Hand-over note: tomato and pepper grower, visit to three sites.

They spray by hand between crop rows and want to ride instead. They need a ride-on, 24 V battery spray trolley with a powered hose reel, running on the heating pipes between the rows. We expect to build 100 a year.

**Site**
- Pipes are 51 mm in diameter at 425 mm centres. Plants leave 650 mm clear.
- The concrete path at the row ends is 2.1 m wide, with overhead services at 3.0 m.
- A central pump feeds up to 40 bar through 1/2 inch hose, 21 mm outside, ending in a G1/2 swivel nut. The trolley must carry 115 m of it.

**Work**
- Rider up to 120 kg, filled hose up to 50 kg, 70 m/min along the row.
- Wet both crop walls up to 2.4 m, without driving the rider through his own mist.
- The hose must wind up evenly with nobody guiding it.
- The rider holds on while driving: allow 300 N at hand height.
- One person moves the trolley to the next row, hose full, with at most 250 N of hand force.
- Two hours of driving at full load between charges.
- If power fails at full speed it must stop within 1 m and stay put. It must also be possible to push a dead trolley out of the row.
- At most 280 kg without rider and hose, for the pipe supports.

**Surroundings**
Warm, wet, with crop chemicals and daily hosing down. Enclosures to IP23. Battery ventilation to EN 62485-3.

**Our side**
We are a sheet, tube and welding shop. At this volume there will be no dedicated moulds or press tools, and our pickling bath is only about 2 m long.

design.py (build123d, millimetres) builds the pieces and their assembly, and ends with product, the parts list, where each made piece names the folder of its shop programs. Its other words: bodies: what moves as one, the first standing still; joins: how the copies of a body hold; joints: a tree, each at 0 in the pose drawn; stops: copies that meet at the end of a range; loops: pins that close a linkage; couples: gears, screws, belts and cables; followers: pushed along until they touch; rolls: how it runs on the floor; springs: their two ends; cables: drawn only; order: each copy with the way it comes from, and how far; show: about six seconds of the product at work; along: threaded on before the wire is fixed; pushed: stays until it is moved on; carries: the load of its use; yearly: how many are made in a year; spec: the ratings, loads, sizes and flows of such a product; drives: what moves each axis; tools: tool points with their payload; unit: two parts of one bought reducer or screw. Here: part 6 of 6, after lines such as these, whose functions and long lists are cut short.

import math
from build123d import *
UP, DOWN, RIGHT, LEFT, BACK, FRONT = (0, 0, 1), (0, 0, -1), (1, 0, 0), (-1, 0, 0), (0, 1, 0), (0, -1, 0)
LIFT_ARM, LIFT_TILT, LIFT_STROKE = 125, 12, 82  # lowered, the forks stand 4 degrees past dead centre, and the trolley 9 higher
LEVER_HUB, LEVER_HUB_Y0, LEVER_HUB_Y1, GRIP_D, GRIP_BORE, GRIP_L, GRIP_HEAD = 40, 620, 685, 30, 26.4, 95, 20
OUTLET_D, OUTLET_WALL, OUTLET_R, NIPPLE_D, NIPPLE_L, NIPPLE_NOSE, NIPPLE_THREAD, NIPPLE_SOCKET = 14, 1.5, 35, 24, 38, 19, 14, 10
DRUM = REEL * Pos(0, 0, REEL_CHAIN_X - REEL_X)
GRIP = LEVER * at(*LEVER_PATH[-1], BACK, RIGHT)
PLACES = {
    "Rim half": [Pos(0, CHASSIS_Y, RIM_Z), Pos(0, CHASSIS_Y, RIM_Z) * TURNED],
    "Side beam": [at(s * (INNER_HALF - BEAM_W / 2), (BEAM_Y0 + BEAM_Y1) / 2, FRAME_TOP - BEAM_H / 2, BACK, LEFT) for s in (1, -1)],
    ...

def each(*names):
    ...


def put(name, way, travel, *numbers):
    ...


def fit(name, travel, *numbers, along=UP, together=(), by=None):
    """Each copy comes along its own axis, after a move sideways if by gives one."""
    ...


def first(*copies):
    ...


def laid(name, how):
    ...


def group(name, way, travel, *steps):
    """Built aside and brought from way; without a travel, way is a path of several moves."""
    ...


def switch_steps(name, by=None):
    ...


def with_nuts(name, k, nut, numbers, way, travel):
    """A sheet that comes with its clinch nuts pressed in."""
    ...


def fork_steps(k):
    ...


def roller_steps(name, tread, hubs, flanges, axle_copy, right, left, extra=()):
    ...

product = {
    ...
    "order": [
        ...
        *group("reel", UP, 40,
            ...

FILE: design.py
               group("drum", LEFT, 90, first("Reel shaft-1"),
                     group("outlet", -Plane(DRUM).x_dir, 15, first("Outlet pipe-1"), fit("Outlet nipple", 12), fit("Outlet stay", 60, along=BACK)),
                     fit("Drum flange", 200, 1), fit("Drum hub", 200, 1), put("Drum core", RIGHT, 350), fit("Drum flange", 200, 2), fit("Drum hub", 200, 2), fit("Drum hoop", 20),
                     fit("Reel key", 8, along=RIGHT), fit("Reel sprocket", 75, along=DOWN), fit("Sprocket set screw", 8)),
               fit("Pillow block", 60, together=["Pillow block ring"]),
               group("strut", LEFT, 50, first("Strut foot-1"), put("Strut", UP, 10), fit("Crush sleeve", 30, 5, 6), put("Brace", (0, 1, 1), 10), put("Strut cap", UP, 10)),
               fit("Strut screw", 18), fit("Strut cap screw", 18), fit("Block washer", 5), fit("Block bolt", 58), fit("Block nut", 16), fit("Ring set screw", 8, 3, 4),
               laid("Reel chain", "threaded"), with_nuts("Column cover", 1, "Flap nut", (), BACK, 170), fit("Cover screw", 10), put("Cover flap", FRONT, 90), fit("Flap screw", 8),
               with_nuts("Hood stay", 1, "Hood nut", (), UP, 20), put("Hood stay", UP, 20, 2), fit("Stay screw", 12),
               [{"put": each("Swivel rotor", "Swivel body"), "from": list(LEFT), "travel": 16}]),
        *fit("Base washer", 5), *fit("Base bolt", 42),
        *fit("Shaft bush", 12), *[step for k in (1, 2, 3, 4) for step in fork_steps(k)], *fit("Pivot washer", 5), *fit("Pivot bolt", 28),
        *group("pawl", [(0, 14, 0), (0, 0, -150)], None, first("Pawl-1"), fit("Pawl anchor", 12)), *fit("Pawl washer", 5), *fit("Pawl bolt", 18), *fit("Lug anchor", 12), *put("Latch spring", BACK, 12),
        *fit("Cable adjuster", 12),
        *group("lever", [(0, 0, -250), Plane(GRIP).z_dir * -700], None, first("Lever hub-1"), put("Lever", UP, 10), fit("Ratchet", 15), fit("Lever grip", GRIP_L + 5, together=["Latch button"])),
        *put("Lift shaft", BACK, 1000), *fit("Cross pin", 42), *laid("Lever tie", "tied"),
        *fit("Link bush", 5), *put("Lift link", BACK, 8, 1), *put("Lift link", FRONT, 8, 2), *fit("Link bolt", 38), *fit("Link nut", 17, by=(0, 0, -80)),
        *fit("Spring nut", 5), *fit("Spring post", 48), *fit("Link post", 42), *put("Lift spring", DOWN, 30),
        *roller_steps("front roller", "Front tread-1", each("Front hub"), each("Front flange"), "Front axle", 1, 2),
        *roller_steps("drive roller", "Drive tread-1", each("Rear hub", "Drive hub"), each("Drive flange"), "Drive axle", 3, 4, [fit("Travel sprocket", 16), fit("Sprocket screw", 18)]),
        *fit("Axle washer", 5), *fit("Axle bolt", 32), *laid("Travel chain", "threaded"), *fit("Chain guard", 50), *fit("Guard screw", 10),
        *put("Battery", UP, 320), *group("strap", UP, 320, first("Battery strap-1"), fit("Battery pad", 10, 5, 6, 7, 8)), *fit("Strap screw", 14),
        *fit("Cable lug", 5), *fit("Terminal washer", 5), *fit("Terminal bolt", 18), *fit("Terminal cap", 22), *laid("Post seal", "wound"),
        *group("lid", [(0, 0, 60), (0, -48, 0), (500, 0, 0)], None, first("Lid-1"), put("Lid bar", DOWN, 10), *[with_nuts("Lid lug", k, "Lug nut", [k], DOWN, 10) for k in (1, 2)],
               put("Front lid seal", DOWN, 10), put("Rear lid seal", DOWN, 10)), *fit("Lid screw", 10), *fit("Rear screw", 12),
        *group("hood", UP, 200, first("Hood wrap-1"), put("Hood end", RIGHT, 10, 1), put("Hood end", LEFT, 10, 2), fit("Plate nut", 45, by=(0, 0, -170)),
               fit("Type plate", 10), fit("Plate screw", 8), switch_steps("Reel switch", by=(0, 0, -170))),
        *fit("Hood washer", 5), *fit("Hood bolt", 14), *laid("Strut tie", "tied"), *laid("Brace tie", "tied"), *fit("Base tie", 10),
        *group("console case", UP, 40, first("Console case-1"), fit("Gland", 12, 2), fit("Gland nut", 10, 2)), *fit("Console screw", 10),
        *group("console lid", FRONT, 50, first("Console lid-1"), *[switch_steps(name) for name in ("Speed", "Direction", "Stop")]), *fit("Console lid screw", 27), *fit("Push label", 10),
        {"put": each("Pedal base", "Pedal treadle"), "from": list(UP), "travel": 30}, *fit("Foot switch plug", 10),
        *group("boom foot", UP, 20, first("Boom foot-1"), put("Boom riser", UP, 10), put("Boom saddle", BACK, 10, 2)), *fit("Foot bolt", 25), *fit("Foot nut", 14),
        *group("boom stay", BACK, 20, first("Boom stay-1"), put("Post saddle", FRONT, 10), put("Boom saddle", BACK, 10, 1)), *fit("Post clamp", 10), *fit("Post clamp bolt", 57),
        *group("boom", BACK, 40, first("Boom-1"), put("Boom cap", DOWN, 10, 1), put("Boom cap", UP, 10, 2), fit("Boom socket", 10), fit("Inlet socket", 10),
               fit("Nozzle holder", 12, along=BACK), fit("Nozzle", 10), fit("Gauge case", 12, together=["Gauge dial", "Gauge needle"]), put("Boom elbow", FRONT, 12, 2)),
        *fit("Boom clamp", 10), *fit("Boom clamp bolt", 42),
        *fit("Filter clamp", 10), *fit("Filter bolt", 68, 3, 4), *fit("Filter nut", 18),
        *group("filter", LEFT, 30, first("Filter body-1"), put("Drain cock", DOWN, 12), put("Inlet elbow", FRONT, 14), put("Boom elbow", BACK, 12, 1), fit("Valve body", 14, along=DOWN, together=["Valve lever"])),
        *fit("Filter bolt", 68, 1, 2), *fit("Link pipe", 14, along=RIGHT), *fit("Feed hose socket", 14), *fit("Feed hose end", 14), *fit("Boom hose end", 12),
        *laid("Feed hose", "threaded"), *laid("Boom hose", "threaded"),  # their ends are crimped on beforehand, and swivel nuts join them
        *laid("Boom tie", "tied"),
    ],
    "show": [
        {"move": {"direction": 45, "speed": 200, "pedal": 4, "valve": 90}, "seconds": 0.5},
        {"move": {"travel": 500, "reel": 1500}, "seconds": 1.8},
        {"move": {"direction": -45, "valve": 0}, "seconds": 0.5},
        {"move": {"travel": 0, "reel": -3000}, "seconds": 2.4},
        {"move": {"pedal": 0, "lift": LIFT_STROKE}, "seconds": 1.4},
    ],
    "spec": {
        "grams": 215000,
        "size": [560, 1850, 2690],
        "mates": [["Outlet nipple-1", "G1/2"]],
        "loads": [{"in": "Boom-1", "bar": 40}, {"joint": "lift", "newtons": 250}],
        "volts": 24, "watts": 540, "ip": 23,  # box and hood shed the spray and drain below; driver, contactor and fuses are sealed in cases of their own
        "flows": [{"of": "water", "bar": 40, "in": list((PLACES["Outlet nipple"][0] * Pos(0, 0, NIPPLE_L - 4)).position), "out": list((PLACES["Nozzle"][-1] * Pos(0, 0, 12)).position),
                   "open": {"valve": 0}, "shut": {"valve": 90}, "bore": 4}],
    },
}
